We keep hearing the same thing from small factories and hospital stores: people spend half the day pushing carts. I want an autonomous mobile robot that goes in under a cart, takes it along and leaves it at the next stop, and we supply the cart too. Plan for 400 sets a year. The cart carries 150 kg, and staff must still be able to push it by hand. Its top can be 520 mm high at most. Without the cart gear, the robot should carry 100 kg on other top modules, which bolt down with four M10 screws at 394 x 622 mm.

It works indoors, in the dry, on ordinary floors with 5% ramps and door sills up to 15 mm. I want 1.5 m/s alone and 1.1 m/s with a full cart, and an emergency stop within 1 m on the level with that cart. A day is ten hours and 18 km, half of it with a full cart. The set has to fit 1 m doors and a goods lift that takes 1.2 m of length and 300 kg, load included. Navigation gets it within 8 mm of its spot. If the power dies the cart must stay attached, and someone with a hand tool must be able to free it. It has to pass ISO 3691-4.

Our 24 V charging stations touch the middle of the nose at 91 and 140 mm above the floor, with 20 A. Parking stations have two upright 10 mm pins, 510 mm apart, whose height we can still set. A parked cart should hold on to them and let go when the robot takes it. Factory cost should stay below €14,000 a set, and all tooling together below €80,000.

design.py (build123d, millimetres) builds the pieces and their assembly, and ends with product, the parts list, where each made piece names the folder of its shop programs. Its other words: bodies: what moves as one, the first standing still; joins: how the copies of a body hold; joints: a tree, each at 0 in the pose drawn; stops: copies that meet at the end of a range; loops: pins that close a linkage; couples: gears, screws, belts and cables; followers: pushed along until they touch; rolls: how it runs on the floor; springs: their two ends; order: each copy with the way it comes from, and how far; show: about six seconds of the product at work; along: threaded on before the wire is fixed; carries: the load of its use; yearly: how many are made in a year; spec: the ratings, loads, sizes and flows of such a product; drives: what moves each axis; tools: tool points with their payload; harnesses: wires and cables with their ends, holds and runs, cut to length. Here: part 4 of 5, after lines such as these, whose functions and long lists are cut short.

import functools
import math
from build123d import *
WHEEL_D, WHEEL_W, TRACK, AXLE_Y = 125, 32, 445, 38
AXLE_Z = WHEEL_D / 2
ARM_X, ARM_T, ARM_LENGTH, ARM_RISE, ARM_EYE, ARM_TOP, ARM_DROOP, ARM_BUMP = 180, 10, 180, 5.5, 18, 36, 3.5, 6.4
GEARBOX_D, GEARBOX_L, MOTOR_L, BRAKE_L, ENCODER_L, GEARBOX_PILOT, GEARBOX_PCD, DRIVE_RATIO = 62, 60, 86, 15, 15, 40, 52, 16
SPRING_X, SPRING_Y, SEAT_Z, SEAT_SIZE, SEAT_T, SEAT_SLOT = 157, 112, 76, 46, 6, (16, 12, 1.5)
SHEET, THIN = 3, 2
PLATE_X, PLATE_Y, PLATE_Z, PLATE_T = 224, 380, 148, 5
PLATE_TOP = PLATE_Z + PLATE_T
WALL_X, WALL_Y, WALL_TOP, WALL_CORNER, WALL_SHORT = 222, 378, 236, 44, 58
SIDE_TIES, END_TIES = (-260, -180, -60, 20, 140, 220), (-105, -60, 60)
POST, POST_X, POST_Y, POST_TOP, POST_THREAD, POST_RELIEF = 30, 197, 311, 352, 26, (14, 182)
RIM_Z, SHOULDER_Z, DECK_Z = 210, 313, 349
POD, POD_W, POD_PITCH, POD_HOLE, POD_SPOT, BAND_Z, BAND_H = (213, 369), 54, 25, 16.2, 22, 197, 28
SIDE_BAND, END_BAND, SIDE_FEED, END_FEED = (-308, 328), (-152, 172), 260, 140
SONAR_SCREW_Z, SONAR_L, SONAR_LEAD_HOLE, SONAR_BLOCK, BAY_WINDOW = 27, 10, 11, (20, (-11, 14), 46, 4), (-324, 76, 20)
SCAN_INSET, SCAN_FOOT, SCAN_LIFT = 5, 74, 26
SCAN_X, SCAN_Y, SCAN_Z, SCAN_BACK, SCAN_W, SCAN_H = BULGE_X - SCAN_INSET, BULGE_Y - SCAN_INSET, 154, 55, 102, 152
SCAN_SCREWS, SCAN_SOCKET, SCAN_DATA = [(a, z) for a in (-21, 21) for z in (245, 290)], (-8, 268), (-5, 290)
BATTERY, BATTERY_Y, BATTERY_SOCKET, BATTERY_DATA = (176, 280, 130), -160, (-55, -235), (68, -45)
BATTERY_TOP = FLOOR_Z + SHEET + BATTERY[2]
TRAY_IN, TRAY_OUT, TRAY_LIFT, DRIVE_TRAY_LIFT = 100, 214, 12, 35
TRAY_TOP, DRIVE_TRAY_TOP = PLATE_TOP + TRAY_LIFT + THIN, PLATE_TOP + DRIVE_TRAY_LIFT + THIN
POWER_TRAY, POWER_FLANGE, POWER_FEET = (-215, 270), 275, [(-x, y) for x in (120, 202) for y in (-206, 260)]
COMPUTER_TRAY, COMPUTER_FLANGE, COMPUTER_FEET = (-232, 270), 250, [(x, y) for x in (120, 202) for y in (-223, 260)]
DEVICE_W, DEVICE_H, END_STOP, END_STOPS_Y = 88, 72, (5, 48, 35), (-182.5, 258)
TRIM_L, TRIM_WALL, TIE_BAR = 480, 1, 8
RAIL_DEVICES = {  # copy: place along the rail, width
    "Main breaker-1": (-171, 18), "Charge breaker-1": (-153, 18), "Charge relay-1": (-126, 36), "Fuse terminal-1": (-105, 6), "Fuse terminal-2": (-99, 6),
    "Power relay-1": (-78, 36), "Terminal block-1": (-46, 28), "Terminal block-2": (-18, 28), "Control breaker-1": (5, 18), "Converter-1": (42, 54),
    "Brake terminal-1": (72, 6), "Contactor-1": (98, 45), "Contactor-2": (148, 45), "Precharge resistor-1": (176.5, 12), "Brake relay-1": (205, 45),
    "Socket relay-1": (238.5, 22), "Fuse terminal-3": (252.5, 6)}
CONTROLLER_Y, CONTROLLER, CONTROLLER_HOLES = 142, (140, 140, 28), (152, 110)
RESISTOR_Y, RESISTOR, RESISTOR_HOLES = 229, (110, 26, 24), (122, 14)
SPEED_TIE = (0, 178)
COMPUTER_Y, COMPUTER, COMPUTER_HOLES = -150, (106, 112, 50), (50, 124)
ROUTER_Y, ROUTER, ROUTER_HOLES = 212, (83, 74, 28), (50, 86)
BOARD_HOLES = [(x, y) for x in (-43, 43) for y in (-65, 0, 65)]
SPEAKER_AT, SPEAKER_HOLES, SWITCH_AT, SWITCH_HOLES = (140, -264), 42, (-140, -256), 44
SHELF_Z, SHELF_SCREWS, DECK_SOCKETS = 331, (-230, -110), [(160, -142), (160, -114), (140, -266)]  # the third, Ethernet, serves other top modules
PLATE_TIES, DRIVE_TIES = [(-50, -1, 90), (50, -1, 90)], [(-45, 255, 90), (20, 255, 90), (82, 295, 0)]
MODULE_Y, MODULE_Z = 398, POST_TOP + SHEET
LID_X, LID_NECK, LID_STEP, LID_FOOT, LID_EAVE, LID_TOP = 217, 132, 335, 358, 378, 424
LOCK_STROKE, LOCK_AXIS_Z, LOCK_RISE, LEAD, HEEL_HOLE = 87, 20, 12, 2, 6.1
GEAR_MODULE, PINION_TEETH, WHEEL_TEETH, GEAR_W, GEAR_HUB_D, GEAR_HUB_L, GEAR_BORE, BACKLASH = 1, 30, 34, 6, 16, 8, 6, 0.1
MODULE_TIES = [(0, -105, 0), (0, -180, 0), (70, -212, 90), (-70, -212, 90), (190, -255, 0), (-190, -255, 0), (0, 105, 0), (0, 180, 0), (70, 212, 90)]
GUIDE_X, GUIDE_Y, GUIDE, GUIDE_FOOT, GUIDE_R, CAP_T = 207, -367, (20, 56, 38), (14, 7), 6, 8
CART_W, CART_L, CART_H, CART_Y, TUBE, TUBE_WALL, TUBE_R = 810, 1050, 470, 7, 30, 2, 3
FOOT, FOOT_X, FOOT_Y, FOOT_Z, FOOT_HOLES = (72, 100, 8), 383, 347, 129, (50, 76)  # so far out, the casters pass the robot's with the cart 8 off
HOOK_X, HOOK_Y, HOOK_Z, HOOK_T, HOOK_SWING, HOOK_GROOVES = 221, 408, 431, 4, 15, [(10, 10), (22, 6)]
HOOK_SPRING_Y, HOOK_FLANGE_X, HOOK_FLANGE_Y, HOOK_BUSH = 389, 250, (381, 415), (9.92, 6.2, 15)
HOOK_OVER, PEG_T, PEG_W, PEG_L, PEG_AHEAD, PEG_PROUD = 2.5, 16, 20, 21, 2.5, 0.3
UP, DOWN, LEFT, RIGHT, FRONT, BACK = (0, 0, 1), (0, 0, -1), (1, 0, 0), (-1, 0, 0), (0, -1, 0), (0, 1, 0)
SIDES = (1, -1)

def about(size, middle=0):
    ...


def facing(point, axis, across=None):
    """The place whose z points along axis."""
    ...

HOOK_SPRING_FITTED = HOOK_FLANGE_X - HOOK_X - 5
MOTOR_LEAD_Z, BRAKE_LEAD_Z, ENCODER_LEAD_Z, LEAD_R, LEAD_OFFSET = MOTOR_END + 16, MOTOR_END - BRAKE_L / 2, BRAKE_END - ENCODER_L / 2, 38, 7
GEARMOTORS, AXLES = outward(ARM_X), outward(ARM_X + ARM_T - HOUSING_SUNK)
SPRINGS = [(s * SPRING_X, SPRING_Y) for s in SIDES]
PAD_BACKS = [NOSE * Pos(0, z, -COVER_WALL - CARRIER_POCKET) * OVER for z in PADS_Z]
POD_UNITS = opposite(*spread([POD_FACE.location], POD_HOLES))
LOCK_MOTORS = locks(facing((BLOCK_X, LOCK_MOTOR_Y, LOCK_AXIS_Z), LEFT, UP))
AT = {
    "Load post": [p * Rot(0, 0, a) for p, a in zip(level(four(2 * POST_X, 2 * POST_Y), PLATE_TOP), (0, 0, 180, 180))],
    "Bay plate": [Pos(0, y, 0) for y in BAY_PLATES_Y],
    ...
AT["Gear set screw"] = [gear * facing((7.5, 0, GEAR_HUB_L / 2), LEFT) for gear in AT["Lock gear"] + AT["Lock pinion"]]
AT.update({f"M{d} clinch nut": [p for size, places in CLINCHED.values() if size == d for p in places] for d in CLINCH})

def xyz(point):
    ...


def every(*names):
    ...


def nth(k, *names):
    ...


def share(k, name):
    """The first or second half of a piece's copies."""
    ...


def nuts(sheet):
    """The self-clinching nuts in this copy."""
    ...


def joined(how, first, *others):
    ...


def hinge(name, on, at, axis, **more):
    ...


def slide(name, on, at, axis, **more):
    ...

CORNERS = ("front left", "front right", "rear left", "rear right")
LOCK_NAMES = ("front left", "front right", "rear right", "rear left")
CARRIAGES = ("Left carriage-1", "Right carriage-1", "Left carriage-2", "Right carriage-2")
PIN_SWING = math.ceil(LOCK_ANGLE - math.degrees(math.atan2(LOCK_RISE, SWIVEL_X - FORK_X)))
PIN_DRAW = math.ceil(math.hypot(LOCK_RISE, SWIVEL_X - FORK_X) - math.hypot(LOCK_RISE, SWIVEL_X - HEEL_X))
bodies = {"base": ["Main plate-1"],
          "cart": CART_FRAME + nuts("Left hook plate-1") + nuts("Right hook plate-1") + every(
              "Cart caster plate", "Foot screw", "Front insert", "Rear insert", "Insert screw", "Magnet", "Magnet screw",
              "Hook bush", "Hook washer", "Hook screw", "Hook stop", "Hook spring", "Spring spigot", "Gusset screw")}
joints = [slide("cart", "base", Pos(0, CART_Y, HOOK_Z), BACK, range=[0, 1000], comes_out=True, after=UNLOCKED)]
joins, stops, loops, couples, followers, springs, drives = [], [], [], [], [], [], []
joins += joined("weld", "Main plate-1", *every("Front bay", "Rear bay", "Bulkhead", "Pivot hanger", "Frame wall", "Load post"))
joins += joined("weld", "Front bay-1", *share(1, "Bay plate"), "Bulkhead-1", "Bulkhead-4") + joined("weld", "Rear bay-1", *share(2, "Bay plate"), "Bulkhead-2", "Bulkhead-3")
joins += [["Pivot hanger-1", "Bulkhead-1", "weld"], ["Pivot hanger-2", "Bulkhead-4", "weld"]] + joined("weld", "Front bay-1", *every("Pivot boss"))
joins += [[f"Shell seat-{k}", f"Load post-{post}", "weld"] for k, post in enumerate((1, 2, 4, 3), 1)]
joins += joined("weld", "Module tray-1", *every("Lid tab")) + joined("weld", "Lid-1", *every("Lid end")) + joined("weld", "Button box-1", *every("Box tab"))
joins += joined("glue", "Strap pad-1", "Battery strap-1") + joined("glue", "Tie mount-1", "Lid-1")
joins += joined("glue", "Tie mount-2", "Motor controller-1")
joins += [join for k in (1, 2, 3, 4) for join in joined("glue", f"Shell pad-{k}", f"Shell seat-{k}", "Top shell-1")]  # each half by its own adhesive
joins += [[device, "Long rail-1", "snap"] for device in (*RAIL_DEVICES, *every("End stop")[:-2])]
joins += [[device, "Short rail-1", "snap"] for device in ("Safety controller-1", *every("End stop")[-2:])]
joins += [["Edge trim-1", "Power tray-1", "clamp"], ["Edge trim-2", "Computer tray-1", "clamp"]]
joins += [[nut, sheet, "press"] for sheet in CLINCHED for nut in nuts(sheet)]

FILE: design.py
joins += [[post, "Computer tray-1" if k < len(BOARD_HOLES) else "Module tray-1", "press"] for k, post in enumerate(every("Standoff"))]
joins += [["Stop contacts-1", "Stop collar-1", "clamp"], ["Reset contacts-1", "Reset collar-1", "clamp"]]

# Thread locker, on the screws of what turns, swings or is set
for screws, into in (
        (every("End screw"), every("Axle", "Spring post")), (every("Post screw"), every("Spring post")), (every("Caster stem"), every("Load post")),
        (every("Pivot pin"), every("Pivot boss")), (every("Gearbox screw"), sorted(every("Gearbox") * 4)),
        (every("Nut screw"), sorted(every("Lead nut") * 2)), (every("Gear set screw"), every("Lock gear", "Lock pinion")), (every("Flag screw"), CARRIAGES),
        (every("Cart sensor"), nth(1, "Left guide block", "Right guide block")), (every("Peg screw"), sorted(every("Hook lever") * 2)),
        (every("Hook screw"), nuts("Left hook plate-1") + nuts("Right hook plate-1"))):
    joins += [[screw, host, "glue"] for screw, host in zip(screws, into)]

for k, corner in enumerate(CORNERS, 1):
    for name, on, fork, wheel, tyre in ((f"{corner} caster", "base", "Caster fork", "Caster wheel", "Caster tyre"),
                                        (f"cart {corner} caster", "cart", "Cart caster fork", "Cart wheel", "Cart tyre")):
        bodies[name], bodies[f"{name} wheel"] = nth(k, fork), nth(k, wheel, tyre)
        joints += [hinge(name, on, AT[fork][k - 1], UP), hinge(f"{name} wheel", name, AT[wheel][k - 1], AT[wheel][k - 1].z_axis.direction)]
    side = 2 - k % 2
    joins += joined("weld", f"Leg-{k}", f"Foot plate-{k}", *nth(side, "Side tube", "Side channel")) + joined("weld", f"Lock housing-{k}", f"Inner tube-{side}")

for k, (s, side) in enumerate(zip(SIDES, ("left", "right")), 1):
    arm, wheel, rotor, hook, hook_plate = f"{side} arm", f"{side} wheel", f"{side} rotor", f"{side} hook", f"{side.title()} hook plate-1"
    bodies[arm] = nth(k, "Swing arm", "Pivot tube", "Spring seat", "Gearbox", "Motor stator", "Motor brake", "Encoder", "Bearing housing") + [
        copy for name in ("Pivot bush", "Axle bearing outer", "Gearbox screw") for copy in share(k, name)]
    bodies[wheel] = nth(k, "Axle", "Axle spacer", "Hub shim", "Wheel hub", "Tread", "Planet carrier", "End washer", "End screw") + [
        copy for name in ("Axle bearing inner", "Key") for copy in share(k, name)]
    bodies[rotor], bodies[hook] = nth(k, "Motor rotor"), nth(k, "Hook lever", "Hook peg") + share(k, "Peg screw")
    joints += [hinge(arm, "base", AT["Pivot pin"][k - 1], LEFT, range=[-ARM_DROOP, ARM_BUMP]),  # it droops where the floor falls away
               hinge(wheel, arm, AT["Wheel hub"][k - 1], LEFT), hinge(rotor, arm, GEARMOTORS[k - 1] * Pos(0, 0, -GEARBOX_L), LEFT),
               hinge(hook, "cart", AT["Hook lever"][k - 1], (0, 0, s), range=[-HOOK_SWING, HOOK_OVER])]
    stops += [{"joint": arm, "at": ARM_BUMP, "between": nth(k, "Spring seat", "Bump stop")},
              {"joint": arm, "at": -ARM_DROOP, "between": [f"Spring seat-{k}", f"Bump stop-{k + 2}"]},
              {"joint": hook, "at": -HOOK_SWING, "between": nth(k, "Hook lever", "Hook stop")},
              {"joint": hook, "at": HOOK_OVER, "between": nth(k, "Hook peg", "Rear insert")}]
    couples.append({"follows": rotor, "drive": wheel, "ratio": DRIVE_RATIO, "between": nth(k, "Motor rotor", "Planet carrier"), "unit": True})
    drives.append({"joint": wheel, "by": nth(k, "Motor stator", "Motor rotor"), "rated": 6, "peak": 15, "speed": 1380, "brake": True})  # it holds 12.8 N m; a 5% ramp asks 4.1
    followers.append({"joint": hook, "between": [f"Hook peg-{k}", f"Lock pin-{5 - k}"], "toward": -1})
    springs += [{"copy": f"Drive spring-{k}", "from": ["base", [*SPRINGS[k - 1], PLATE_Z]], "to": [arm, [*SPRINGS[k - 1], SEAT_Z + SEAT_T]]},
                {"copy": f"Hook spring-{k}", "from": ["cart", [s * HOOK_FLANGE_X, HOOK_SPRING_Y, HOOK_Z]],
                 "to": [hook, [s * (HOOK_FLANGE_X - HOOK_SPRING_FITTED), HOOK_SPRING_Y, HOOK_Z]]}]
    joins += joined("weld", f"Swing arm-{k}", *nth(k, "Pivot tube", "Spring seat")) + joined("weld", f"Frame wall-{k}", *share(k, "Cover bracket"))
    joins += joined("weld", f"End tube-{k}", *every("Side tube", "Inner tube")) + joined("weld", hook_plate, f"Inner tube-{k}", "End tube-2")
    joins += joined("press", f"Pivot tube-{k}", *share(k, "Pivot bush")) + joined("press", f"Hook stop-{k}", hook_plate)
    joins += joined("press", f"Bearing housing-{k}", *share(k, "Axle bearing outer")) + joined("press", f"Axle-{k}", *share(k, "Axle bearing inner"))
    joins += joined("overmould", f"Tread-{k}", f"Wheel hub-{k}") + joined("press", f"Spring post-{k}", f"Bump stop-{k}", f"Bump stop-{k + 2}")
    joins += joined("glue", f"Frame wall-{k}", *nth(k, "Side light", "End light", "Side diffuser", "End diffuser", "Band spacer"))  # acrylic foam tape
    joins += joined("glue", f"Side pad-{k}", "Front bay-1")
    joins += joined("glue", f"Side skirt-{k}", *share(k, "Skirt block")) + joined("glue", f"Sonar holder-{k}", *share(k, "Sonar"))

for k, (corner, carriage) in enumerate(zip(LOCK_NAMES, CARRIAGES), 1):
    lock, swivel, pin, heel = f"{corner} lock", f"{corner} swivel", f"{corner} pin", AT["Lock pin"][k - 1]
    bushes, guide = every("Carriage bush")[2 * k - 2:2 * k], AT["Carriage bush"][2 * k - 2]
    bodies[lock] = [carriage, *bushes, *nth(k, "Lead nut", "Flag screw", "Heel pin"), *every("Nut screw")[2 * k - 2:2 * k]]
    bodies[swivel], bodies[pin] = nth(k, "Swivel"), nth(k, "Lock pin")
    joints += [slide(lock, "base", guide, guide.z_axis.direction, range=[-LOCK_STROKE, 0]),
               hinge(swivel, "base", AT["Swivel"][k - 1], BACK, range=sorted((0, math.copysign(PIN_SWING, heel.position.X)))),
               slide(pin, swivel, AT["Swivel"][k - 1], heel.z_axis.direction, range=[-PIN_DRAW, 0])]
    loops.append({"between": [pin, lock], "at": xyz(heel.position), "axis": BACK})
    joins += joined("press", carriage, *bushes, f"Heel pin-{k}")
    joins += joined("press", f"Swivel block-{k}", *every("Swivel dowel")[2 * k - 2:2 * k])

for k, (s, half) in enumerate(zip(SIDES, ("front", "rear")), 1):
    screw, motor, first, second = f"{half} lead screw", f"{half} lock motor", f"{LOCK_NAMES[2 * k - 2]} lock", f"{LOCK_NAMES[2 * k - 1]} lock"
    bodies[screw] = nth(k, "Lead screw", "Lock gear", "Gear set screw") + share(k, "Screw bearing inner")
    bodies[motor] = nth(k, "Lock motor shaft", "Lock pinion") + [f"Gear set screw-{k + 2}"]
    joints += [hinge(screw, "base", AT["Lead screw"][k - 1], (s, 0, 0)), hinge(motor, "base", LOCK_MOTORS[k - 1], (s, 0, 0))]
    stops += [{"joint": first, "at": 0, "between": nth(k, "Left carriage", "Drive block")},
              {"joint": first, "at": -LOCK_STROKE, "between": nth(k, "Left carriage", "Right carriage")}]
    couples += [{"follows": screw, "drive": first, "ratio": -360 / LEAD, "between": [f"Lead screw-{k}", f"Lead nut-{2 * k - 1}"], "unit": True},
                {"follows": second, "drive": screw, "ratio": -LEAD / 360, "between": [f"Lead nut-{2 * k}", f"Lead screw-{k}"], "unit": True, "left": True},
                {"follows": motor, "drive": screw, "ratio": -WHEEL_TEETH / PINION_TEETH, "between": nth(k, "Lock pinion", "Lock gear")}]
    drives.append({"joint": first, "by": nth(k, "Lock motor", "Lock motor shaft"), "rated": 435, "peak": 600, "speed": 19, "brake": False})  # for two pins, at 1.5 and 2.1 A
    joins += joined("press", f"Lead screw-{k}", *share(k, "Screw bearing inner"))
    joins += [[part, support, "press"] for name in ("Screw bearing outer", "Block dowel") for part, support in zip(share(k, name), nth(k, "Drive block", "End block"))]


# ---------------------------------------------------------------- order of assembly

def put(copies, way=None, travel=60):
    return {"put": [copies] if isinstance(copies, str) else copies, **({"from": xyz(way), "travel": travel} if way else {})}


def driven(copies, travel=25, sign=1):
    """Steps that bring copies in along their own axes, those of one direction together."""
    ways = {}
    for copy in copies:
        name, _, k = copy.rpartition("-")
        ways.setdefault(tuple(xyz(AT[name][int(k) - 1].z_axis.direction * sign)), []).append(copy)
    return [put(together, way, travel) for way, together in ways.items()]


def built(name, steps, way=None, travel=60):
    return [{"group": name, "steps": steps}, put(f"@{name}", way, travel)]


def clinched(sheet):
    return [put(sheet), *driven(nuts(sheet), 15)]


def with_nuts(sheets, way, travel):
    """Steps that put sheets whose nuts were pressed in beforehand."""
    return [step for sheet in sheets for step in built(f"{sheet.lower()} with nuts", clinched(sheet), way, travel)]


def drive_unit(k, s):
    out, back = (s, 0, 0), (-s, 0, 0)
    inner, outer = 2 * k - 1, 2 * k
    return built(f"drive unit {k}", [
        put(f"Swing arm-{k}"), put(f"Pivot tube-{k}", back), put(f"Spring seat-{k}", back), *driven(share(k, "Pivot bush")),
        *built(f"axle {k}", [
            put(f"Bearing housing-{k}"), put(nth(inner, "Axle bearing outer", "Axle bearing inner"), back), put(f"Axle spacer-{k}", out),
            put(nth(outer, "Axle bearing outer", "Axle bearing inner"), out), put(f"Axle-{k}", back), put(f"Hub shim-{k}", out), put(share(k, "Key"), UP)], out),
        put(nth(k, "Gearbox", "Planet carrier", "Motor stator", "Motor rotor", "Motor brake", "Encoder"), back), *driven(share(k, "Gearbox screw")),
        *built(f"wheel {k}", [put(f"Wheel hub-{k}"), put(f"Tread-{k}", out)], out), put(f"End washer-{k}", out), put(f"End screw-{k}", out)], DOWN, 130)


def lock_unit(k, s):
    out, back = (s, 0, 0), (-s, 0, 0)
    sides = ((2 * k - 1, "Left carriage", "Drive block", out, back), (2 * k, "Right carriage", "End block", back, out))
    steps = [put([f"Lead screw-{k}", *share(k, "Lead nut")])]
    for n, carriage, _, way, _ in sides:
        steps += built(f"carriage {n}", [put(f"{carriage}-{k}"), put(f"Carriage bush-{2 * n - 1}", way), put(f"Carriage bush-{2 * n}", way)], way, 90)
    steps += [*driven(share(k, "Nut screw") + share(k, "Flag screw"), 45), put(f"Guide rod-{k}", out, 290)]
    for n, _, support, way, inward in sides:
        steps += built(f"bearing block {n}", [put(f"{support}-{k}"), put(nth(n, "Screw bearing outer", "Screw bearing inner"), inward), put(f"Block dowel-{n}", DOWN)], way)
    steps += [put(nth(k, "Lock motor", "Lock motor shaft"), back, 40), *driven(share(k, "Lock motor screw")), put(f"Lock gear-{k}", out), put(f"Lock pinion-{k}", out),
              *driven([f"Gear set screw-{k}", f"Gear set screw-{k + 2}"])]
    return built(f"lock drive {k}", steps, UP)


order = [
    put("Main plate-1"), put(every("Front bay", "Rear bay"), DOWN, 110),
    put(["Bay plate-1", "Bay plate-3"], FRONT, 85), put(["Bay plate-2", "Bay plate-4"], BACK), put(every("Bulkhead"), DOWN, 110), put(every("Pivot hanger"), DOWN, 110),
    *driven(every("Pivot boss")),
    put(every("Load post"), UP), put(every("Shell seat"), UP), put("Frame wall-1", UP, 220), *with_nuts(["Frame wall-2", *every("Cover bracket")], UP, 220),
    *(put(nth(k, "Caster stem", "Caster fork", "Caster wheel", "Caster tyre"), DOWN) for k in (1, 2, 3, 4)),
    put(every("Spring post"), DOWN, 110), *driven(every("Post screw")), put(share(1, "Bump stop"), DOWN), put(every("Drive spring"), DOWN, 110),
    # Each arm is pinned from outside while it hangs clear of its spring, and is then pressed up and caught by the lower stop
    *drive_unit(1, 1), *drive_unit(2, -1), *driven(every("Pivot pin"), 110),
    put(share(2, "Bump stop"), DOWN), *driven(share(2, "End washer")), *driven(share(2, "End screw")),

    *(step for k, s in enumerate(SIDES, 1) for step in (
        {"group": f"scanner {k}", "steps": [*clinched(f"Scanner bracket-{k}"), put(f"Scanner-{k}", (s, -s, 0)), *driven(share(k, "Scanner screw"))]},
        {"put": [f"@scanner {k}"], "path": [[0, 0, SCAN_LIFT], [s * 130, -s * 130, 0]]},
        *built(f"sonar {k}", [put(f"Sonar holder-{k}"), *driven(share(k, "Sonar"))], (s, 0, 0), 20))),
    *driven(every("Wing screw", "Sonar screw")),
    *built("cameras", [put("Camera bracket-1"), put(every("Camera"), FRONT), *driven(every("Camera screw"))], FRONT), *driven(every("Camera bracket screw")),
    put(every("Disconnect switch", "Speaker"), UP, 220), *driven(every("Plate screw", "Terminal screw", "Short spacer", "Long spacer")),
    *with_nuts(every("Power tray", "Drive tray"), UP, 220),
    *built("computer tray", [*clinched("Computer tray-1"), put(every("Standoff")[:len(BOARD_HOLES)], DOWN)], UP, 220), *driven(every("Tray screw")),
    put(every("Long rail", "Short rail"), UP, 220), *driven(every("Rail screw")), *(put(device, UP, 220) for device in (*RAIL_DEVICES, "Safety controller-1")),
    put(every("End stop", "Edge trim"), UP, 220),
    put(every("Motor controller", "Brake resistor", "Computer", "Router", "Interface board"), UP, 220), put("Tie mount-2", UP, 220),
    *driven(every("Unit screw") + every("Board screw")[:len(BOARD_HOLES)]),
    *built("deck sockets", [*clinched("Socket shelf-1"), put(every("Deck socket"), UP), put(every("Socket nut"), DOWN)], UP, 150), *driven(every("Shelf screw")),
    *({"put": [f"Side pad-{k}"], "path": [[-s * 30, 0, 0], [0, 0, 300]]} for k, s in enumerate(SIDES, 1)),
    put("Battery-1", UP, 320), *built("strap", [put("Battery strap-1"), put("Strap pad-1", DOWN)], UP, 220), *driven(every("Strap screw")),
    *driven(every("Side light", "End light", "Band spacer")), *driven(every("Side diffuser", "End diffuser")), *driven(every("Band screw")),
    *built("rear guard", [put("Corner guard-1"), *driven(every("Charge socket", "Charge switch")), *driven(share(1, "Ring nut"), sign=-1)], UP, 120),
    *built("front guard", [put("Corner guard-2"), *driven(every("Corner button")), *driven(share(2, "Ring nut"), sign=-1)], UP, 120),
    *driven(every("Guard screw")),

    *(step for k, s in enumerate(SIDES, 1) for step in built(f"skirt {k}", [put(f"Side skirt-{k}"), put(share(k, "Skirt block"), (-s, 0, 0))], (s, 0, 0), 100)),
    *driven(every("Skirt screw")),
    *built("nose", [put("Pad carrier-1"), put(every("Charging pad"), FRONT), *driven(every("Pad fixing screw", "Pad washer")), *driven(every("Pad screw")),
                    put("Front cover-1", FRONT), *driven(every("Carrier screw"))], FRONT),
    put("Rear cover-1", BACK), *driven(every("Cover washer")), *driven(every("Cover screw")),
    # The shell is centred on the scanners, and then pressed onto its pads; it pulls off by hand
    put(every("Shell pad"), UP), put("Top shell-1", UP, 160),

    *built("module tray", [*clinched("Module tray-1"), put(every("Lid tab"), UP), put(every("Standoff")[len(BOARD_HOLES):], DOWN)], UP), *driven(every("Module bolt")),
    *lock_unit(1, 1), *lock_unit(2, -1), *driven(every("Block screw"), 50),
    put(every("Limit sensor", "Left guide block", "Right guide block", "Lock board"), UP),
    *driven(every("Limit screw", "Guide screw", "Cart sensor") + every("Board screw")[len(BOARD_HOLES):], 80), put(every("Guide cap"), UP), *driven(every("Cap screw")),
    *(step for k in (1, 2, 3, 4) for step in built(f"swivel block {k}", [put(f"Swivel block-{k}"), put(every("Swivel dowel")[2 * k - 2:2 * k], DOWN)], UP)),
    *driven(every("Swivel screw"), 80), *driven(every("Swivel"), 50, -1), *driven(every("Lock pin"), 60), *driven(every("Heel pin"), 50, -1),
    put("Heel rail-1", FRONT), put("Heel rail-2", BACK), *driven(every("Heel rail screw"), 60),
    *built("lid", [
        put("Lid-1"), put(every("Lid end"), DOWN, 80), put("Tie mount-1", DOWN, 80), *driven(every("Grommet", "Blind grommet")),
        *built("buttons", [put("Button box-1"), put(every("Box tab"), BACK), put("Release switch-1", RIGHT), {"put": ["Release nut-1"], "path": [[30, 0, 0], [0, 60, 0]]},
                           put(every("Stop plate", "Reset plate"), FRONT), put(every("Stop collar", "Stop button"), FRONT),
                           put(every("Reset collar", "Reset button"), FRONT), put(every("Collar nut"), BACK, 80), put(every("Stop contacts", "Reset contacts"), BACK, 80)], FRONT),
        *driven(every("Box screw"))], UP, 90),
    *driven(every("Lid screw")),

    {"group": "cart", "steps": [
        put("End tube-1"), put(every("Side tube", "Inner tube"), BACK), put("End tube-2", BACK), put(every("Leg"), DOWN),
        put("Side channel-1", LEFT), put("Side channel-2", RIGHT), put(every("Foot plate", "Lock housing"), DOWN),
        *with_nuts(every("Left hook plate", "Right hook plate"), DOWN, 60), *driven(every("Spring spigot", "Gusset screw")),
        put(every("Front insert", "Hook stop", "Hook bush"), DOWN), put(every("Hook lever"), DOWN), put("Rear insert-1", RIGHT), put("Rear insert-2", LEFT),
        *driven(every("Insert screw", "Magnet")), *driven(every("Magnet screw")),
        *driven(every("Hook washer", "Hook peg")), *driven(every("Hook screw", "Peg screw"), 30), put(every("Hook spring"), DOWN),
        *(put(nth(k, "Cart caster plate", "Cart caster fork", "Cart wheel", "Cart tyre"), DOWN) for k in (1, 2, 3, 4)),
        # The fork is swung away from each foot screw, which then goes straight in
        *({"put": every("Foot screw")[k::2], "path": [[0, 0, -12.3], [s * 45, 0, 0], [0, 0, -FOOT_Z]]} for k, s in enumerate(SIDES))]},
    # The robot backs in under the finished cart with all its pins drawn right in, and then locks
    put("@cart", UP, CART_H),
]


# ---------------------------------------------------------------- wiring
#
# Rail         Source                                                     Feeds
# PACK         24 V 40 Ah pack                                            disconnect switch, and nothing else
# SWITCHED     disconnect switch                                          32 A breaker; pads and socket charge into it, each by its relay, through the 25 A breaker
# SOCKET_ON    cable charger, a 1 A fuse and the charge switch            socket relay's coil; interface board's logic, so that a flat pack can be charged
# BAT          disconnect switch, 32 A breaker, power relay               plus block
# DRIVE        plus block through K1 and K2 (80 A), 18 A, 45 A peak       motor controller's bridges
# RELEASE      32 A breaker and a 1 A fuse, ahead of the power relay      motor brakes, through the stop button's third contact and the release button
# +24V         10 A breaker and converter, 24 V 8 A                       interface board, which fuses the six outlets below
# +24V_PC      3 A, +24V_ROUTER 1 A                                       computer (and by USB both cameras), router
# +24V_LOGIC   1 A                                                        motor controller's logic and the encoders' first outputs, also in a stop
# +24V_SAFE    2.5 A                                                      safety controller, scanners, the encoders' second outputs, K1, K2, brake relay, motor brakes
# +24V_AUX     1.5 A                                                      light band, charge relay, off coil of the power relay
# +24V_DECK    4 A                                                        lock board, lock motors (1.5 A each), four limit and two cart sensors
# +5V, +3V3    converters on the boards, 1 A and 0.5 A                    sonars, sound, logic
#
# The power relay's set coil lies between its input and "Relay minus"; the on button closes that circuit while all else is dead.
# The interface board closes the charge relay or the socket relay only with a charger's voltage (PADS or SOCKET_ON) and the pack's gauge and thermistor
# in range ("Battery data"), opens it when no current comes in, and reads both mirror contacts.
# ENABLE runs from the safety controller through the socket's pilot contact and the charge switch; while it is open, or RELEASE_ON is live, K1 and K2 stay open.
# Drive motors and encoders: motor controller, by "... motor" and "... encoder". The safety controller reads the encoders' second outputs itself, by "Speed".
# K1 closes first and charges the controller through the precharge resistor, which lies across K2; K2 follows 0.2 s later.
# The motor brakes are fed through make contacts of K1 and K2, so every stop closes them at once. It also drops the brake relay, which loads the windings
# with the brake resistor (14 A from top speed); its mirror contact is in the loop with K1 and K2.
# The tyres then hold 250 N: 0.4 m from 1.5 m/s. With a cart the speed monitor allows its casters' 1.1 m/s: 0.55 m fully loaded, 1 m down a 5% ramp. At that speed the fields reach 1.8 m ahead of the cart.
# The release button lifts the motor brakes only while it is held, and not with the stop button down. The resistor stays in, and keeps the robot to 0.45 m/s on a 5% ramp.
# Scanners: safety controller, by "Safety" and "Rear scanner"; computer, by "... scan data". Sonars: interface board, by "Nose". Cameras: computer, by USB.
# Lock motors, limit and cart sensors: lock board, by "Front lock" and "Rear lock". All six sensors also reach the safety controller. It takes the small fields
# only while both "open" sensors are on and the other four off, else the cart's; a lock that shows both ends, or neither for 6 s, stops the drives.
# Stop and reset buttons: safety controller, by "Buttons" and "Safety". A stop opens K1 and K2 and drops RUN, which cuts the lock motors.
# Standing load, W: computer 15, router 5, cameras 4, scanners 12, safety controller 8, held coils 3, held brakes 3.6, lights 6, logic 3.6, sensors 1.6; 69 at the pack.

RAIL_TOP, CONTROLLER_TOP, SAFETY_TOP = TRAY_TOP + DEVICE_H, DRIVE_TRAY_TOP + CONTROLLER[2], DRIVE_TRAY_TOP + DEVICE_H
COMPUTER_FACES, ROUTER_FACES = about(COMPUTER[1], COMPUTER_Y), about(ROUTER[1], ROUTER_Y)
DIN_COLOURS = ("white", "brown", "green", "yellow", "grey", "pink", "blue", "red")  # DIN 47100
STOP_NETS = ("TEST1", "STOP1", "TEST2", "STOP2", "RESET_FEED", "RESET", "RESET_LAMP", "GND")
COUPLED_NETS, COUPLED_COLOURS = [f"SENSOR{k}" for k in range(1, 7)], ("black", "violet", "orange", "white", "brown", "green")
PHASES, PHASE_COLOURS = [f"M{k}_{phase}" for k in (1, 2) for phase in "UVW"], ("yellow", "green", "blue") * 2
PLUG_PAIRS = {"pads": ("Frame wall-2", "XT90", (-50, -368, 205), LEFT), "socket": ("Frame wall-1", "XT90", (115, 368, 214), UP), "interlock": ("Load post-3", "JST SM 4", (198, 331, 270), LEFT)}
DECK_NETS, DECK_COLOURS = ("+24V_DECK", "GND", "CAN_H", "CAN_L", "RUN"), ("red", "black", "white", "blue", "orange")


def end(on, by, at, out, **more):
    return {"on": on, "by": by, "at": xyz(at), "out": xyz(out), **more}


def interface(ref):
    return {"board": "Interface board-1", "ref": ref}


def lock_board(ref, **more):
    return {"board": "Lock board-1", "ref": ref, **more}


def terminal(device, x, dy=0, row=LEFT, pitch=8):
    return end(device, "ferrule", (x, RAIL_DEVICES[device][0] + dy, RAIL_TOP), UP, row=row, pitch=pitch)


def controller(by, x, y, **more):
    return end("Motor controller-1", by, (x, y, CONTROLLER_TOP), UP, row=LEFT, **more)


def resistor(x):
    return end("Brake resistor-1", "ferrule", (x, RESISTOR_Y, DRIVE_TRAY_TOP + RESISTOR[2]), UP, row=LEFT, pitch=7)


def motor_lead(name, k, along, dy=0):
    return end(f"{name}-{k}", "lead", (SIDES[k - 1] * (ARM_X + along), AXLE_Y + dy, AXLE_Z + LEAD_R), UP)


def parting(pair, out, mate):
    """One half of a plug pair at which a cover comes off with its leads."""
    on, by, at, row = PLUG_PAIRS[pair]
    return end(on, by, at, out, row=row, mates=mate, after="Cover screw-1", keyed="each branch reaches one plug")


def safety(pins, x, y):
    return end("Safety controller-1", f"pluggable 3.81 {pins}", (x, y, SAFETY_TOP), UP, row=LEFT, keyed="coding pins")


def computer(by, x, face):
    return end("Computer-1", by, (x, COMPUTER_FACES[face], TRAY_TOP + 28), (FRONT, BACK)[face], row=LEFT)


def router(by, x, face):
    return end("Router-1", by, (x, ROUTER_FACES[face], TRAY_TOP + 17), (FRONT, BACK)[face], row=LEFT)


def behind(name, k, depth, by="lead", **more):
    """The back of a round unit."""
    place = AT[name][k - 1] * Pos(0, 0, -depth)
    return end(f"{name}-{k}", by, place.position, -place.z_axis.direction, **more)


def scanner_plug(k, by="M12 8", at=SCAN_SOCKET):
    place = AT["Scanner"][k - 1] * facing((at[0], SCAN_BACK, at[1]), BACK)
    return end(f"Scanner-{k}", by, place.position, place.z_axis.direction)


def scanner_cable(k):
    nets = ("+24V_SAFE", "GND", *(f"SCAN{k}_{n}" for n in ("OSSD1", "OSSD2", "FIELD_A", "FIELD_B", "DATA_P", "DATA_N")))
    return {"kind": "8x0.14 screened cable", "from": "scanner", "to": "scan input",
            "cores": [[net, str(pin), str(pin), colour, 0.3] for pin, (net, colour) in enumerate(zip(nets, DIN_COLOURS), 1)]}


def limit_lead(k):
    place = AT["Limit sensor"][k - 1] * facing((0, 28, 8), BACK)
    return end(f"Limit sensor-{k}", "lead", place.position, place.z_axis.direction)


def light(strip, x, y, out):
    return end(strip, "JST GH 3", (x, y, BAND_Z), out, row=UP, keyed="each branch reaches one strip")


def inline(side, out, mate):
    """One half of the plug pair in a cart sensor's lead."""
    return end("Module tray-1", "PicoBlade 3", (side * 125, MODULE_TIES[2][1], MODULE_Z + 4), out, row=BACK, mates=mate, keyed="each branch reaches one sensor")


def tie(on, x, y, z, along=BACK):
    return {"tie": on, "at": [x, y, z], "along": along}


def side_tie(side, y):
    return tie(f"Frame wall-{1 if side > 0 else 2}", side * (WALL_X - SHEET - 4), y, WALL_TOP - 3)


def end_tie(side, x):
    return tie(f"Frame wall-{1 if side > 0 else 2}", x, side * (WALL_Y - SHEET - 4), WALL_TOP - 3, LEFT)


def power_tie(y):
    return tie("Edge trim-1", -TRAY_IN - 1, y, POWER_FLANGE + TRIM_WALL + 8)


def computer_tie(y):
    return tie("Edge trim-2", TRAY_IN, y, COMPUTER_FLANGE + TRIM_WALL + 5)


def module_tie(k):
    x, y, turn = MODULE_TIES[k]
    return tie("Module tray-1", x, y, MODULE_Z + (4 if k else 5), LEFT if turn else BACK)


def breakout(x, y, z, along):
    return {"at": [x, y, z], "along": along}


def wires(a, b, size, amps, nets, colours, first=1):
    """Wires from pins of a, counted from first, to the pins of b."""
    return [[net, f"{a}.{first + k}", f"{b}.{k + 1}", f"{size} {colour}", amps] for k, (net, colour) in enumerate(zip(nets, colours))]


def three_wire(plug, units, size, amps, rail, signal, first=1):
    return [wire for k, name in enumerate(units) for wire in wires(plug, name, size, amps, (rail, f"{signal}{first + k}", "GND"), ("brown", "black", "blue"), 3 * k + 1)]


def link(name, a, b, via, after="Cover screw-1", cover=None, **more):
    """A harness with two ends, a and b."""
    run = ["a", *via, "b"]
    return {"name": name, "after": after, "ends": {"a": a, "b": b}, "runs": [{"via": run, "cover": cover} if cover else run], **more}


def jumper(name, a, b, via, net, size="6 mm2 red", amps=25):
    return link(name, a, b, via, wires=[[net, "a.1", "b.1", size, amps]])


def patch(name, a, b, via, kind, d):
    return link(name, a, b, via, cables=[{"kind": kind, "d": d, "from": "a", "to": "b", "amps": 0.5}])


harnesses = [
    {"name": "Power", "after": "Cover screw-1",
     "ends": {"battery": end("Battery-1", "SB50", (*BATTERY_SOCKET, BATTERY_TOP + 6), UP, row=BACK),
              "switch": end("Terminal screw-2", "ring M6", AT["Terminal screw"][1].position, LEFT, row=UP),
              "pads": parting("pads", UP, "Pad leads.plug"), "socket": parting("socket", RIGHT, "Socket leads.b"),
              "from pads": terminal("Charge relay-1", -126, -7), "from socket": terminal("Charge relay-1", -140, 9), "socket relay": terminal("Socket relay-1", -128, 2),
              "minus front": terminal("Terminal block-2", -150, -6), "minus rear": terminal("Terminal block-2", -128, 6),
              "plus": terminal("Terminal block-1", -126), "k1": terminal("Contactor-1", -128), "controller": controller("ferrule", -58, 165)},
     "holds": {**{f"t{k}": power_tie(y) for k, y in enumerate((-180, -70, -22, 14, 60, 122, 205), 1)},
               **{f"d{k}": tie("Drive tray-1", x, y, DRIVE_TRAY_TOP + 5, LEFT if turn else BACK) for k, (x, y, turn) in enumerate(DRIVE_TIES, 1)}},
     "runs": [["battery", 135, [-75, -265, 245], [-100, -269, 205], "switch"],
              ["battery", 115, [-70, -222, 268], "t1", 115, "t2", 50, "t3", 36.5, "t4", 48, "t5", 64, "t6", 86, "t7", 155, [-101, 226, 287], [-84, 250, 250], "d1", 67, "d2", 85, "d3", 95, "socket"],
              ["t1", 240, [-85, -300, 285], "pads"],
              ["t1", 75, "from pads"], ["t2", 80, "from socket"], ["t2", 105, [-135, -35, 285], "minus front"], ["t3", 61, "plus"], ["t4", 65, "minus rear"],
              ["t5", 68, "k1"], ["t6", 108, [-78, 156, 278], "controller"], ["t7", 72, "socket relay"]],
     "wires": [["PACK", "battery.1", "switch.1", "6 mm2 red", 25], ["GND", "battery.2", "minus front.1", "6 mm2 black", 24],
               ["CHARGE", "pads.1", "from pads.1", "6 mm2 orange", 20], ["GND", "pads.2", "minus front.2", "6 mm2 black", 20],
               ["SOCKET", "socket.1", "socket relay.1", "6 mm2 orange", 12], ["CHARGE_BUS", "socket relay.2", "from socket.1", "6 mm2 orange", 12],
               ["GND", "socket.2", "minus rear.1", "6 mm2 black", 12],
               ["BAT", "plus.1", "k1.1", "6 mm2 red", 18], ["GND", "minus rear.2", "controller.1", "6 mm2 black", 18]]},
    {"name": "Pad leads", "after": "Pad screw-1",
     "ends": {"plug": parting("pads", DOWN, "Power.pads"),
              **{pad: end(f"Pad screw-{k}", "ring M5", PAD_BACKS[k - 1].position, RIGHT, row=BACK) for k, pad in enumerate(("lower pad", "upper pad"), 1)}},
     "runs": [["plug", 155, [-54, -362, 151], [-52, -375, 100], "lower pad"], ["plug", 120, [-46, -361, 152], [-44, -378, 132], "upper pad"]],
     "wires": [["CHARGE", "upper pad.1", "plug.1", "6 mm2 silicone orange", 20], ["GND", "lower pad.1", "plug.2", "6 mm2 silicone black", 20]]},
    link("Socket leads", behind("Charge socket", 1, 16, row=UP, pitch=6), parting("socket", LEFT, "Power.socket"), [68], "Ring nut-1",
         wires=wires("a", "b", "6 mm2 silicone", 12, ("SOCKET", "GND"), ("orange", "black"))),
    {"name": "Interlock leads", "after": "Ring nut-1",
     "ends": {"plug": parting("interlock", DOWN, "Body.interlock"), "switch": behind("Charge switch", 1, 16),
              "pilot": {**behind("Charge socket", 1, 16, row=UP), "at": xyz((POD_UNITS[1] * Pos(-6, 0, -16)).position)}},
     "holds": {"fork": breakout(188, 336, 222, DOWN)},
     "runs": [["plug", 40, "fork", 42, "switch"], ["fork", 44, "pilot"]],
     "wires": [["ENABLE_FEED", "plug.1", "pilot.1", "AWG24 white", 0.1], ["UNPLUGGED", "pilot.2", "switch.1", "AWG24 grey", 0.1], ["ENABLE", "switch.2", "plug.2", "AWG24 brown", 0.1],
               ["SOCKET_FUSED", "plug.3", "switch.3", "AWG24 orange", 0.3], ["SOCKET_ON", "switch.4", "plug.4", "AWG24 yellow", 0.3]]},
    jumper("Switch to breaker", end("Terminal screw-1", "ring M6", AT["Terminal screw"][0].position, BACK, row=UP), terminal("Main breaker-1", -175), [135, [-152, -208, 225], [-168, -190, 268]], "SWITCHED"),
    jumper("Breaker to relay", terminal("Main breaker-1", -152), terminal("Power relay-1", -152, -8), [115], "FUSED"),
    jumper("Relay to plus", terminal("Power relay-1", -166), terminal("Terminal block-1", -166, 6), [62], "BAT"),
    jumper("Relay minus", terminal("Terminal block-2", -183, -8), terminal("Power relay-1", -173, 13), [70], "GND", "1.5 mm2 black", 1),
    jumper("Charge to breaker", terminal("Charge relay-1", -166, 11), terminal("Charge breaker-1", -166), [62], "CHARGE_BUS", "6 mm2 orange", 20),
    jumper("Charge to switch", end("Terminal screw-1", "ring M6", AT["Terminal screw"][0].position, RIGHT, row=UP), terminal("Charge breaker-1", -188),
           [185, [-188, -228, 225], [-190, -185, 285]], "SWITCHED", amps=20),
    jumper("Pad sense", terminal("Charge relay-1", -178, -10), terminal("Fuse terminal-1", -178), [50], "CHARGE", "4 mm2 orange", 0.1),
    jumper("Socket feed", terminal("Socket relay-1", -172, -6), terminal("Fuse terminal-3", -156), [50], "SOCKET", "4 mm2 orange", 0.3),
    jumper("Release feed", terminal("Power relay-1", -180, 10), terminal("Fuse terminal-2", -174), [50], "FUSED", "4 mm2 red", 0.8),
    jumper("Plus to breaker", terminal("Terminal block-1", -190), terminal("Control breaker-1", -190), [74], "BAT", amps=7),
    jumper("Converter plus", terminal("Control breaker-1", -142), terminal("Converter-1", -160, -12), [46], "CONTROL", "1.5 mm2 red", 7),
    jumper("Converter minus", terminal("Terminal block-2", -175), terminal("Converter-1", -175, -12), [64], "GND", "1.5 mm2 black", 7),
    jumper("Contactor link", terminal("Contactor-1", -150), terminal("Contactor-2", -150), [72], "BETWEEN", amps=18),
    jumper("Precharge in", terminal("Contactor-2", -162), terminal("Precharge resistor-1", -162), [45], "BETWEEN", "2.5 mm2 red", 2.4),
    jumper("Precharge out", terminal("Contactor-2", -174), terminal("Precharge resistor-1", -174), [45], "DRIVE", "2.5 mm2 red", 2.4),
    jumper("Drive supply", terminal("Contactor-2", -128, 14), controller("ferrule", -58, 180), [100, [-100, 170, 260]], "DRIVE", amps=18),
    link("Logic supply", terminal("Converter-1", -128, row=BACK), interface("J1"), [170, [-101, 42, 255], [-82, 15, 190], "t1", 110, [0, 5, 163], "t2", 140, [90, 2, 195], [112, 8, 222]],
         holds={f"t{k}": tie("Main plate-1", x, y, PLATE_TOP + 3.5, LEFT) for k, (x, y, _) in enumerate(PLATE_TIES, 1)},
         wires=wires("a", "b", "AWG16", 7.2, ("+24V", "GND"), ("red", "black"))),

    *(link(f"{side} motor", motor_lead("Motor stator", k, MOTOR_LEAD_Z), controller("MR60", s * 48, 138, keyed="left and right labels"), [300, [s * 50, 38, 210], [s * 49, 88, 285]],
           cover="braid", wires=wires("a", "b", "2.5 mm2 silicone", 10, [f"M{k}_{phase}" for phase in "UVW"], ("yellow", "green", "blue")))
      for k, (s, side) in enumerate(zip(SIDES, ("Left", "Right")), 1)),
    *(link(f"{side} encoder", motor_lead("Encoder", k, ENCODER_LEAD_Z, -LEAD_OFFSET), controller("Micro-Fit 2x4", s * 24, 138, keyed="left and right labels"), [320, [s * 16, 30, 210], [s * 22, 84, 290]],
           cables=[{"kind": "8x0.14 screened robot cable", "d": 4.8, "from": "a", "to": "b", "cores": [
               [f"ENC{k}_{net}", str(pin), str(pin), colour, 0.1]
               for pin, (net, colour) in enumerate(zip(("5V", "0V", "A", "B", "Z", "HALL_U", "HALL_V", "HALL_W"), DIN_COLOURS), 1)]}])
      for k, (s, side) in enumerate(zip(SIDES, ("Left", "Right")), 1)),
    {"name": "Motor brakes", "after": "Cover screw-1",
     "ends": {**{f"brake {k}": motor_lead("Motor brake", k, BRAKE_LEAD_Z) for k in (1, 2)},
              "feed 1": terminal("Brake terminal-1", -165, pitch=6), "feed 2": terminal("Brake terminal-1", -145, pitch=6)},
     "holds": {"t1": tie("Edge trim-1", 6 - TRAY_IN, 45, POWER_FLANGE - 4)},
     "runs": [["brake 1", 300, [27, 30, 190], [-30, 2, 255], [-85, 10, 271], "t1"], ["brake 2", 255, [-28, 28, 190], [-55, 2, 255], [-85, 12, 271], "t1"],
              ["t1", 170, [-98, 85, 298], [-140, 88, 305], "feed 1"], ["t1", 140, [-98, 80, 298], [-130, 78, 298], "feed 2"]],
     "cables": [{"kind": "2x0.25 robot cable", "d": 3.6, "from": f"brake {k}", "to": f"feed {k}",
                 "cores": [["HOLD_COIL", "1", "1", "brown", 0.3], ["GND", "2", "2", "white", 0.3]]} for k in (1, 2)]},
    link("Phases to resistor", controller("ferrule", 32, 192, pitch=7), resistor(28), [60], wires=wires("a", "b", "2.5 mm2 silicone", 10, PHASES, PHASE_COLOURS)),
    link("Brake", resistor(-28), terminal("Brake relay-1", -148, 10, pitch=7), [220, [-92, 222, 312]], cover="ties",
         wires=wires("a", "b", "2.5 mm2 silicone", 10, [f"{phase}_SHORT" for phase in PHASES], PHASE_COLOURS)),
    link("Drive CAN", interface("J7"), controller("JST PH 4", 58, 170), [80, "t1", 92, [85, 132, 240]], cover="twisted",
         holds={"t1": tie("Computer tray-1", TRAY_IN + 1, 105, COMPUTER_FLANGE - 10)},
         wires=wires("a", "b", "AWG24", 0.2, ("CAN_H", "CAN_L", "GND", "+24V_LOGIC"), ("white", "blue", "black", "red"))),
    link("Battery data", interface("J12"), end("Battery-1", "Micro-Fit 2x2", (*BATTERY_DATA, BATTERY_TOP + 6), UP, row=LEFT), [75, "t1", 135, [80, -5, 240]], cover="twisted",
         holds={"t1": tie("Computer tray-1", TRAY_IN + 1, 55, COMPUTER_FLANGE - 10)},
         wires=wires("a", "b", "AWG24", 0.1, ("CAN_H", "CAN_L", "PACK_NTC", "GND"), ("white", "blue", "yellow", "black"))),
    {"name": "Speed", "after": "Cover screw-1",
     "ends": {**{f"encoder {k}": motor_lead("Encoder", k, ENCODER_LEAD_Z, LEAD_OFFSET) for k in (1, 2)}, "input 1": safety(6, 4, 279), "input 2": safety(6, -26, 279)},
     "holds": {"t1": tie("Tie mount-2", *SPEED_TIE, CONTROLLER_TOP + 9)},
     "runs": [run for k, s in enumerate(SIDES, 1) for run in ([f"encoder {k}", 290, [s * 6, 36, 200], [s * 5, 85, 255], "t1"], ["t1", 160, [s * 12 - 8, 238, 295], f"input {k}"])],
     "cables": [{"kind": "6x0.14 screened robot cable", "d": 4.2, "from": f"encoder {k}", "to": f"input {k}", "cores": [
         [f"SPEED{k}_{net}", str(pin), str(pin), colour, 0.1] for pin, (net, colour) in enumerate(zip(("5V", "0V", "A", "NOT_A", "B", "NOT_B"), DIN_COLOURS), 1)]} for k in (1, 2)]},

    {"name": "Safety", "after": "Cover screw-1",
     "ends": {"scanner": scanner_plug(1), "scan input": safety(8, 17, 325), "deck": behind("Deck socket", 1, 12, row=BACK, pitch=1), "stop input": safety(14, 18, 303)},
     "holds": {f"t{k}": computer_tie(y) for k, y in enumerate((-195, -70, 60, 195), 1)},
     "runs": [["scanner", 160, "t1", 130, "t2", 135, "t3", 140, "t4", 265, [92, 290, 300], [55, 325, 335], "scan input"], ["deck", 135, "t2"], {"via": ["t4", 205, [80, 270, 295], [40, 303, 310], "stop input"], "cover": "sleeve"}],
     "cables": [scanner_cable(1)], "wires": wires("deck", "stop input", "AWG26", 0.1, (*STOP_NETS, *COUPLED_NETS), DIN_COLOURS + COUPLED_COLOURS)},
    {"name": "Rear scanner", "after": "Cover screw-1", "ends": {"scanner": scanner_plug(2), "scan input": safety(8, -26, 312)},
     "runs": [["scanner", 208, [-114, 295, 295], [-62, 305, 328], "scan input"]], "cables": [scanner_cable(2)]},

    {"name": "Body", "after": "Cover screw-1",
     "ends": {"lights": interface("J4"), "relays": interface("J9"), "feed": interface("J11"), "supply": safety(6, 19, 347), "outputs": safety(9, -19, 347),
              "left light": light("Side light-1", WALL_X, SIDE_FEED, RIGHT), "right light": light("Side light-2", -WALL_X, -SIDE_FEED, LEFT),
              "rear light": light("End light-1", END_FEED, WALL_Y, FRONT), "front light": light("End light-2", -END_FEED, -WALL_Y, BACK),
              "interlock": parting("interlock", UP, "Interlock leads.plug"), "on button": behind("Corner button", 1, 16), "scan button": behind("Corner button", 2, 16),
              "release": {**behind("Deck socket", 1, 12, row=BACK, pitch=2), "at": xyz((AT["Deck socket"][0] * Pos(5, 0, -12)).position)}, "hold": terminal("Brake terminal-1", -190, pitch=6),
              "pad fuse": terminal("Fuse terminal-1", -192), "release fuse": terminal("Fuse terminal-2", -192),
              "socket fuse": terminal("Fuse terminal-3", -186), "socket relay": terminal("Socket relay-1", -192, row=BACK, pitch=5),
              **{name: terminal(device, -192, row=BACK, pitch=6) for name, device in (
                  ("brake", "Brake relay-1"), ("k2", "Contactor-2"), ("k1", "Contactor-1"), ("power relay", "Power relay-1"), ("charge relay", "Charge relay-1"))}},
     "holds": {"l0": side_tie(1, SIDE_TIES[3]), "l1": side_tie(1, SIDE_TIES[4]), "l2": side_tie(1, SIDE_TIES[5]), "e1": end_tie(1, END_TIES[2]), "e2": end_tie(1, END_TIES[1]), "e3": end_tie(1, END_TIES[0]),
               **{f"r{k}": side_tie(-1, -y) for k, y in enumerate(SIDE_TIES, 1)},
               "front corner": breakout(-168, -305, 230, BACK)},
     "runs": [["lights", 100, "l1"], ["relays", 85, "l1"], ["feed", 110, "l1"],
              {"via": ["l1", 85, "l2", 245, [168, 305, 236], "e1", 125, "e2", 50, "e3", 175, [-165, 305, 233], "r1", 85, "r2", 125, "r3", 85, "r4", 125, "r5", 85, "r6", 105, "front corner"], "cover": "ties"},
              ["l2", 80, [198, 252, 215], "left light"], ["e1", 190, "interlock"], ["e1", 130, [128, 352, 210], "rear light"],
              ["e1", 115, [32, 365, 292], "supply"], ["e2", 125, [-35, 366, 298], "outputs"],
              {"via": ["l1", 125, "l0", 230, [205, -60, 262], [172, -130, 280], "release"], "cover": "twisted"},
              ["r1", 85, [-200, 275, 262], "socket fuse"], ["r1", 80, [-210, 240, 266], "socket relay"],
              ["r1", 88, [-209, 218, 262], "brake"], ["r2", 85, [-205, 160, 268], "k2"], ["r3", 90, [-205, 82, 268], "k1"],
              ["r4", 130, [-207, 40, 262], "hold"], ["r4", 100, [-205, -55, 268], "power relay"], ["r4", 120, [-208, -75, 272], "release fuse"],
              ["r5", 100, [-208, -125, 272], "pad fuse"], ["r6", 135, [-207, -150, 262], "charge relay"], ["r6", 80, [-198, -252, 215], "right light"],
              ["front corner", 80, [-180, -335, 218], "on button"], ["front corner", 85, "scan button"], ["front corner", 95, "front light"]],

     "wires": [*three_wire("lights", ("left light", "rear light", "right light", "front light"), "AWG26", 0.2, "+24V_AUX", "LIGHT"),
               *wires("relays", "charge relay", "AWG24", 0.1, ("+24V_AUX", "CHARGE_COIL"), ("red", "violet")),
               *wires("relays", "power relay", "AWG24", 0.1, ("+24V_AUX", "OFF_COIL"), ("red", "grey"), 3),
               ["CHARGE_MIRROR", "relays.5", "charge relay.3", "AWG24 white", 0.1], ["SOCKET_MIRROR", "charge relay.4", "socket relay.3", "AWG24 white", 0.1],
               ["GND", "relays.6", "socket relay.4", "AWG24 black", 0.1],
               ["SOCKET_FUSED", "socket fuse.1", "interlock.3", "AWG24 orange", 0.3], ["SOCKET_ON", "interlock.4", "relays.8", "AWG24 yellow", 0.3],
               *wires("relays", "socket relay", "AWG24", 0.1, ("SOCKET_ON", "SOCKET_COIL"), ("yellow", "violet"), 9),
               ["PADS", "relays.7", "pad fuse.1", "AWG24 orange", 0.1],
               *wires("feed", "supply", "AWG22", 2, ("+24V_SAFE", "GND", "RUN"), ("red", "black", "orange")),
               *wires("power relay", "on button", "AWG24", 0.1, ("ON_FEED", "ON"), ("pink", "white"), 3),
               ["ENABLE_FEED", "supply.4", "interlock.1", "AWG24 white", 0.1], ["ENABLE", "interlock.2", "supply.5", "AWG24 brown", 0.1],
               ["RELEASE", "release fuse.1", "release.1", "AWG26 red", 0.6], ["RELEASE_ON", "release.2", "supply.6", "AWG26 blue", 0.6],
               ["RELEASE_ON", "supply.6", "hold.3", "AWG26 blue", 0.6], ["BRAKE_COIL", "outputs.1", "brake.1", "AWG24 violet", 0.2],
               ["HOLD_OUT", "outputs.9", "k2.5", "AWG24 blue", 0.6], ["HOLD_LINK", "k2.6", "k1.5", "AWG24 blue", 0.6], ["HOLD", "k1.6", "hold.1", "AWG24 blue", 0.6],
               *wires("outputs", "scan button", "AWG24", 0.1, ("RESTART_FEED", "RESTART"), ("yellow", "green"), 7),
               ["K1_COIL", "outputs.3", "k1.1", "AWG24 orange", 0.2], ["K2_COIL", "outputs.4", "k2.1", "AWG24 grey", 0.2],
               ["GND", "outputs.2", "brake.2", "AWG24 black", 1.1], ["GND", "brake.2", "k2.2", "AWG24 black", 0.9],
               ["GND", "k2.2", "k1.2", "AWG24 black", 0.8], ["GND", "k1.2", "hold.2", "AWG24 black", 0.6],
               ["MIRROR_FEED", "outputs.5", "k1.3", "AWG24 white", 0.1], ["MIRROR_LINK", "k1.4", "k2.3", "AWG24 white", 0.1],
               ["MIRROR_BRAKE", "k2.4", "brake.3", "AWG24 white", 0.1], ["MIRROR", "brake.4", "outputs.6", "AWG24 pink", 0.1]]},
    {"name": "Nose", "after": "Guard screw-1",
     "ends": {"sonars": interface("J5"), "sound": interface("J6"), "speaker": end("Speaker-1", "solder", (*SPEAKER_AT, PLATE_TOP + 22), UP, row=BACK, pitch=6),
              **{f"sonar {k}": behind("Sonar", k, SONAR_L, "JST PH 3", row=UP, keyed="numbered sleeves") for k in (1, 2, 3, 4)}},
     "holds": {"l1": side_tie(1, SIDE_TIES[2]), "l2": side_tie(1, SIDE_TIES[0]), "e1": end_tie(-1, -END_TIES[1]), "bay": breakout(10, -350, 125, UP)},
     "runs": [["sonars", 110, "l1"], ["sound", 105, "l1"], ["l2", 120, [180, -282, 205], "speaker"],
              {"via": ["l1", 215, [211, -160, 233], "l2", 210, [170, -295, 233], [115, -355, 233], "e1", 150, [15, -355, 205], "bay"], "cover": "ties"},
              ["bay", 105, "sonar 1"], ["bay", 115, "sonar 2"], ["bay", 155, [-35, -340, 72], "sonar 3"], ["bay", 135, [-35, -335, 98], "sonar 4"]],
     "wires": [*three_wire("sonars", [f"sonar {k}" for k in (1, 2, 3, 4)], "AWG26", 0.1, "+5V", "SONAR"),
               *wires("sound", "speaker", "AWG26", 0.5, ("SPEAKER_P", "SPEAKER_N"), ("red", "black"))]},
    link("Deck", interface("J8"), behind("Deck socket", 2, 12, pitch=2), [210, [135, -40, 275], [158, -95, 280]], cover="twisted",
         wires=wires("a", "b", "AWG20", 3, DECK_NETS, DECK_COLOURS)),
    link("Computer supply", interface("J2"), computer("barrel", 118, 1), [80, [128, -35, 215]], wires=wires("a", "b", "AWG20", 1.1, ("+24V_PC", "GND"), ("red", "black"))),
    link("Router supply", interface("J3"), router("barrel", 128, 0), [75, [130, 115, 205]], wires=wires("a", "b", "AWG22", 0.2, ("+24V_ROUTER", "GND"), ("red", "black"))),
    patch("Board USB", interface("J10"), computer("USB-A", 198, 1), [130, [188, -32, 250]], "USB cable", 3.5),
    patch("Left camera", behind("Camera", 1, 0, "USB-C", row=LEFT), computer("USB-A", 142, 0), [225], "USB cable", 4),
    patch("Right camera", behind("Camera", 2, 0, "USB-C", row=LEFT), computer("USB-A", 119, 0), [250], "USB cable", 4),
    patch("Front scan data", scanner_plug(1, "M8 4", SCAN_DATA), computer("USB-A", 198, 0), [170], "USB cable with RS-422 converter", 4),
    {**patch("Rear scan data", scanner_plug(2, "M8 4", SCAN_DATA), computer("USB-A", 138, 1), [125, "t1", 315, [-30, 195, 325], "t2", 52, "t3", 140], "USB cable with RS-422 converter", 4),
     "holds": {"t1": tie("Edge trim-1", -TRAY_IN - 1, 250, POWER_FLANGE + TRIM_WALL + 3), **{f"t{k}": tie("Edge trim-2", TRAY_IN - 4, y, COMPUTER_FLANGE - 2) for k, y in ((2, 85), (3, 35))}}},
    patch("Computer LAN", computer("RJ45", 160, 1), router("RJ45", 148, 0), [285, [160, -10, 240], [150, 80, 250]], "Cat6 patch cable", 4),
    patch("Safety LAN", router("RJ45", 148, 1), end("Safety controller-1", "RJ45", (33, 279, SAFETY_TOP), UP, row=LEFT), [240, [125, 292, 215], [82, 280, 250], [58, 268, 315]], "Cat6 patch cable", 4),
    patch("Deck LAN", computer("RJ45", 175, 0), behind("Deck socket", 3, 12), [160], "Cat6 patch cable", 4),

    link("Module supply", end("Deck socket-2", "M12 5", (*DECK_SOCKETS[1], DECK_Z), UP, exit=RIGHT, amps=4), lock_board("J1"), [175, [60, -60, 405]], "Heel pin-4", "sleeve",
         wires=wires("a", "b", "AWG20", 3, ("+24V_DECK>+24V", *DECK_NETS[1:]), DECK_COLOURS)),
    {"name": "Front lock", "after": "Heel pin-4",
     "ends": {"bridge": lock_board("J2", keyed="too short to cross"), "inputs": lock_board("J4"), "motor": behind("Lock motor", 1, 82), "open": limit_lead(1), "locked": limit_lead(2),
              "left cart": inline(1, RIGHT, "Left cart sensor.b"), "right cart": inline(-1, LEFT, "Right cart sensor.b")},
     "holds": {f"t{k}": module_tie(k) for k in range(4)},
     "runs": [["bridge", 90, [14, -60, 390], "t0"], ["inputs", 105, [-10, -62, 398], "t0"], {"via": ["t0", 80, "t1"], "cover": "ties"}, ["t1", 110, [33, -235, 374], "motor"], ["t1", 77, "open"], ["t3", 62, "locked"],
              ["t1", 90, "t2", 57, "left cart"], ["t1", 90, "t3", 57, "right cart"]],
     "wires": [*wires("bridge", "motor", "AWG22", 1.5, ("FRONT_A", "FRONT_B"), ("red", "black")),
               *three_wire("inputs", ("open", "locked", "left cart", "right cart"), "AWG26", 0.1, "+24V_SENSOR", "SENSOR")]},
    *(link(f"{side} cart sensor", behind("Cart sensor", k, 0), inline(s, (s, 0, 0), f"Front lock.{side.lower()} cart"), [122, [s * GUIDE_X, -LID_STEP, LID_FOOT], [s * 209, -POST_Y, LID_FOOT], "t1", 90], "Heel pin-4",
           holds={"t1": module_tie(3 + k)}, wires=three_wire("a", ["b"], "AWG26", 0.1, "+24V_SENSOR", "SENSOR", 2 + k))
      for k, (s, side) in enumerate(zip(SIDES, ("Left", "Right")), 1)),
    {"name": "Rear lock", "after": "Heel pin-4",
     "ends": {"bridge": lock_board("J3", keyed="too short to cross"), "inputs": lock_board("J5"), "motor": behind("Lock motor", 2, 82), "open": limit_lead(3), "locked": limit_lead(4)},
     "holds": {f"t{k}": module_tie(k) for k in (6, 7, 8)},
     "runs": [["bridge", 90, [14, 60, 390], "t6"], ["inputs", 100, [-12, 62, 395], "t6"], {"via": ["t6", 80, "t7"], "cover": "ties"}, ["t7", 110, [-33, 235, 374], "motor"], ["t7", 77, "open"], ["t7", 90, "t8", 62, "locked"]],
     "wires": [*wires("bridge", "motor", "AWG22", 1.5, ("REAR_A", "REAR_B"), ("red", "black")),
               *three_wire("inputs", ("open", "locked"), "AWG26", 0.1, "+24V_SENSOR", "SENSOR", 5)]},
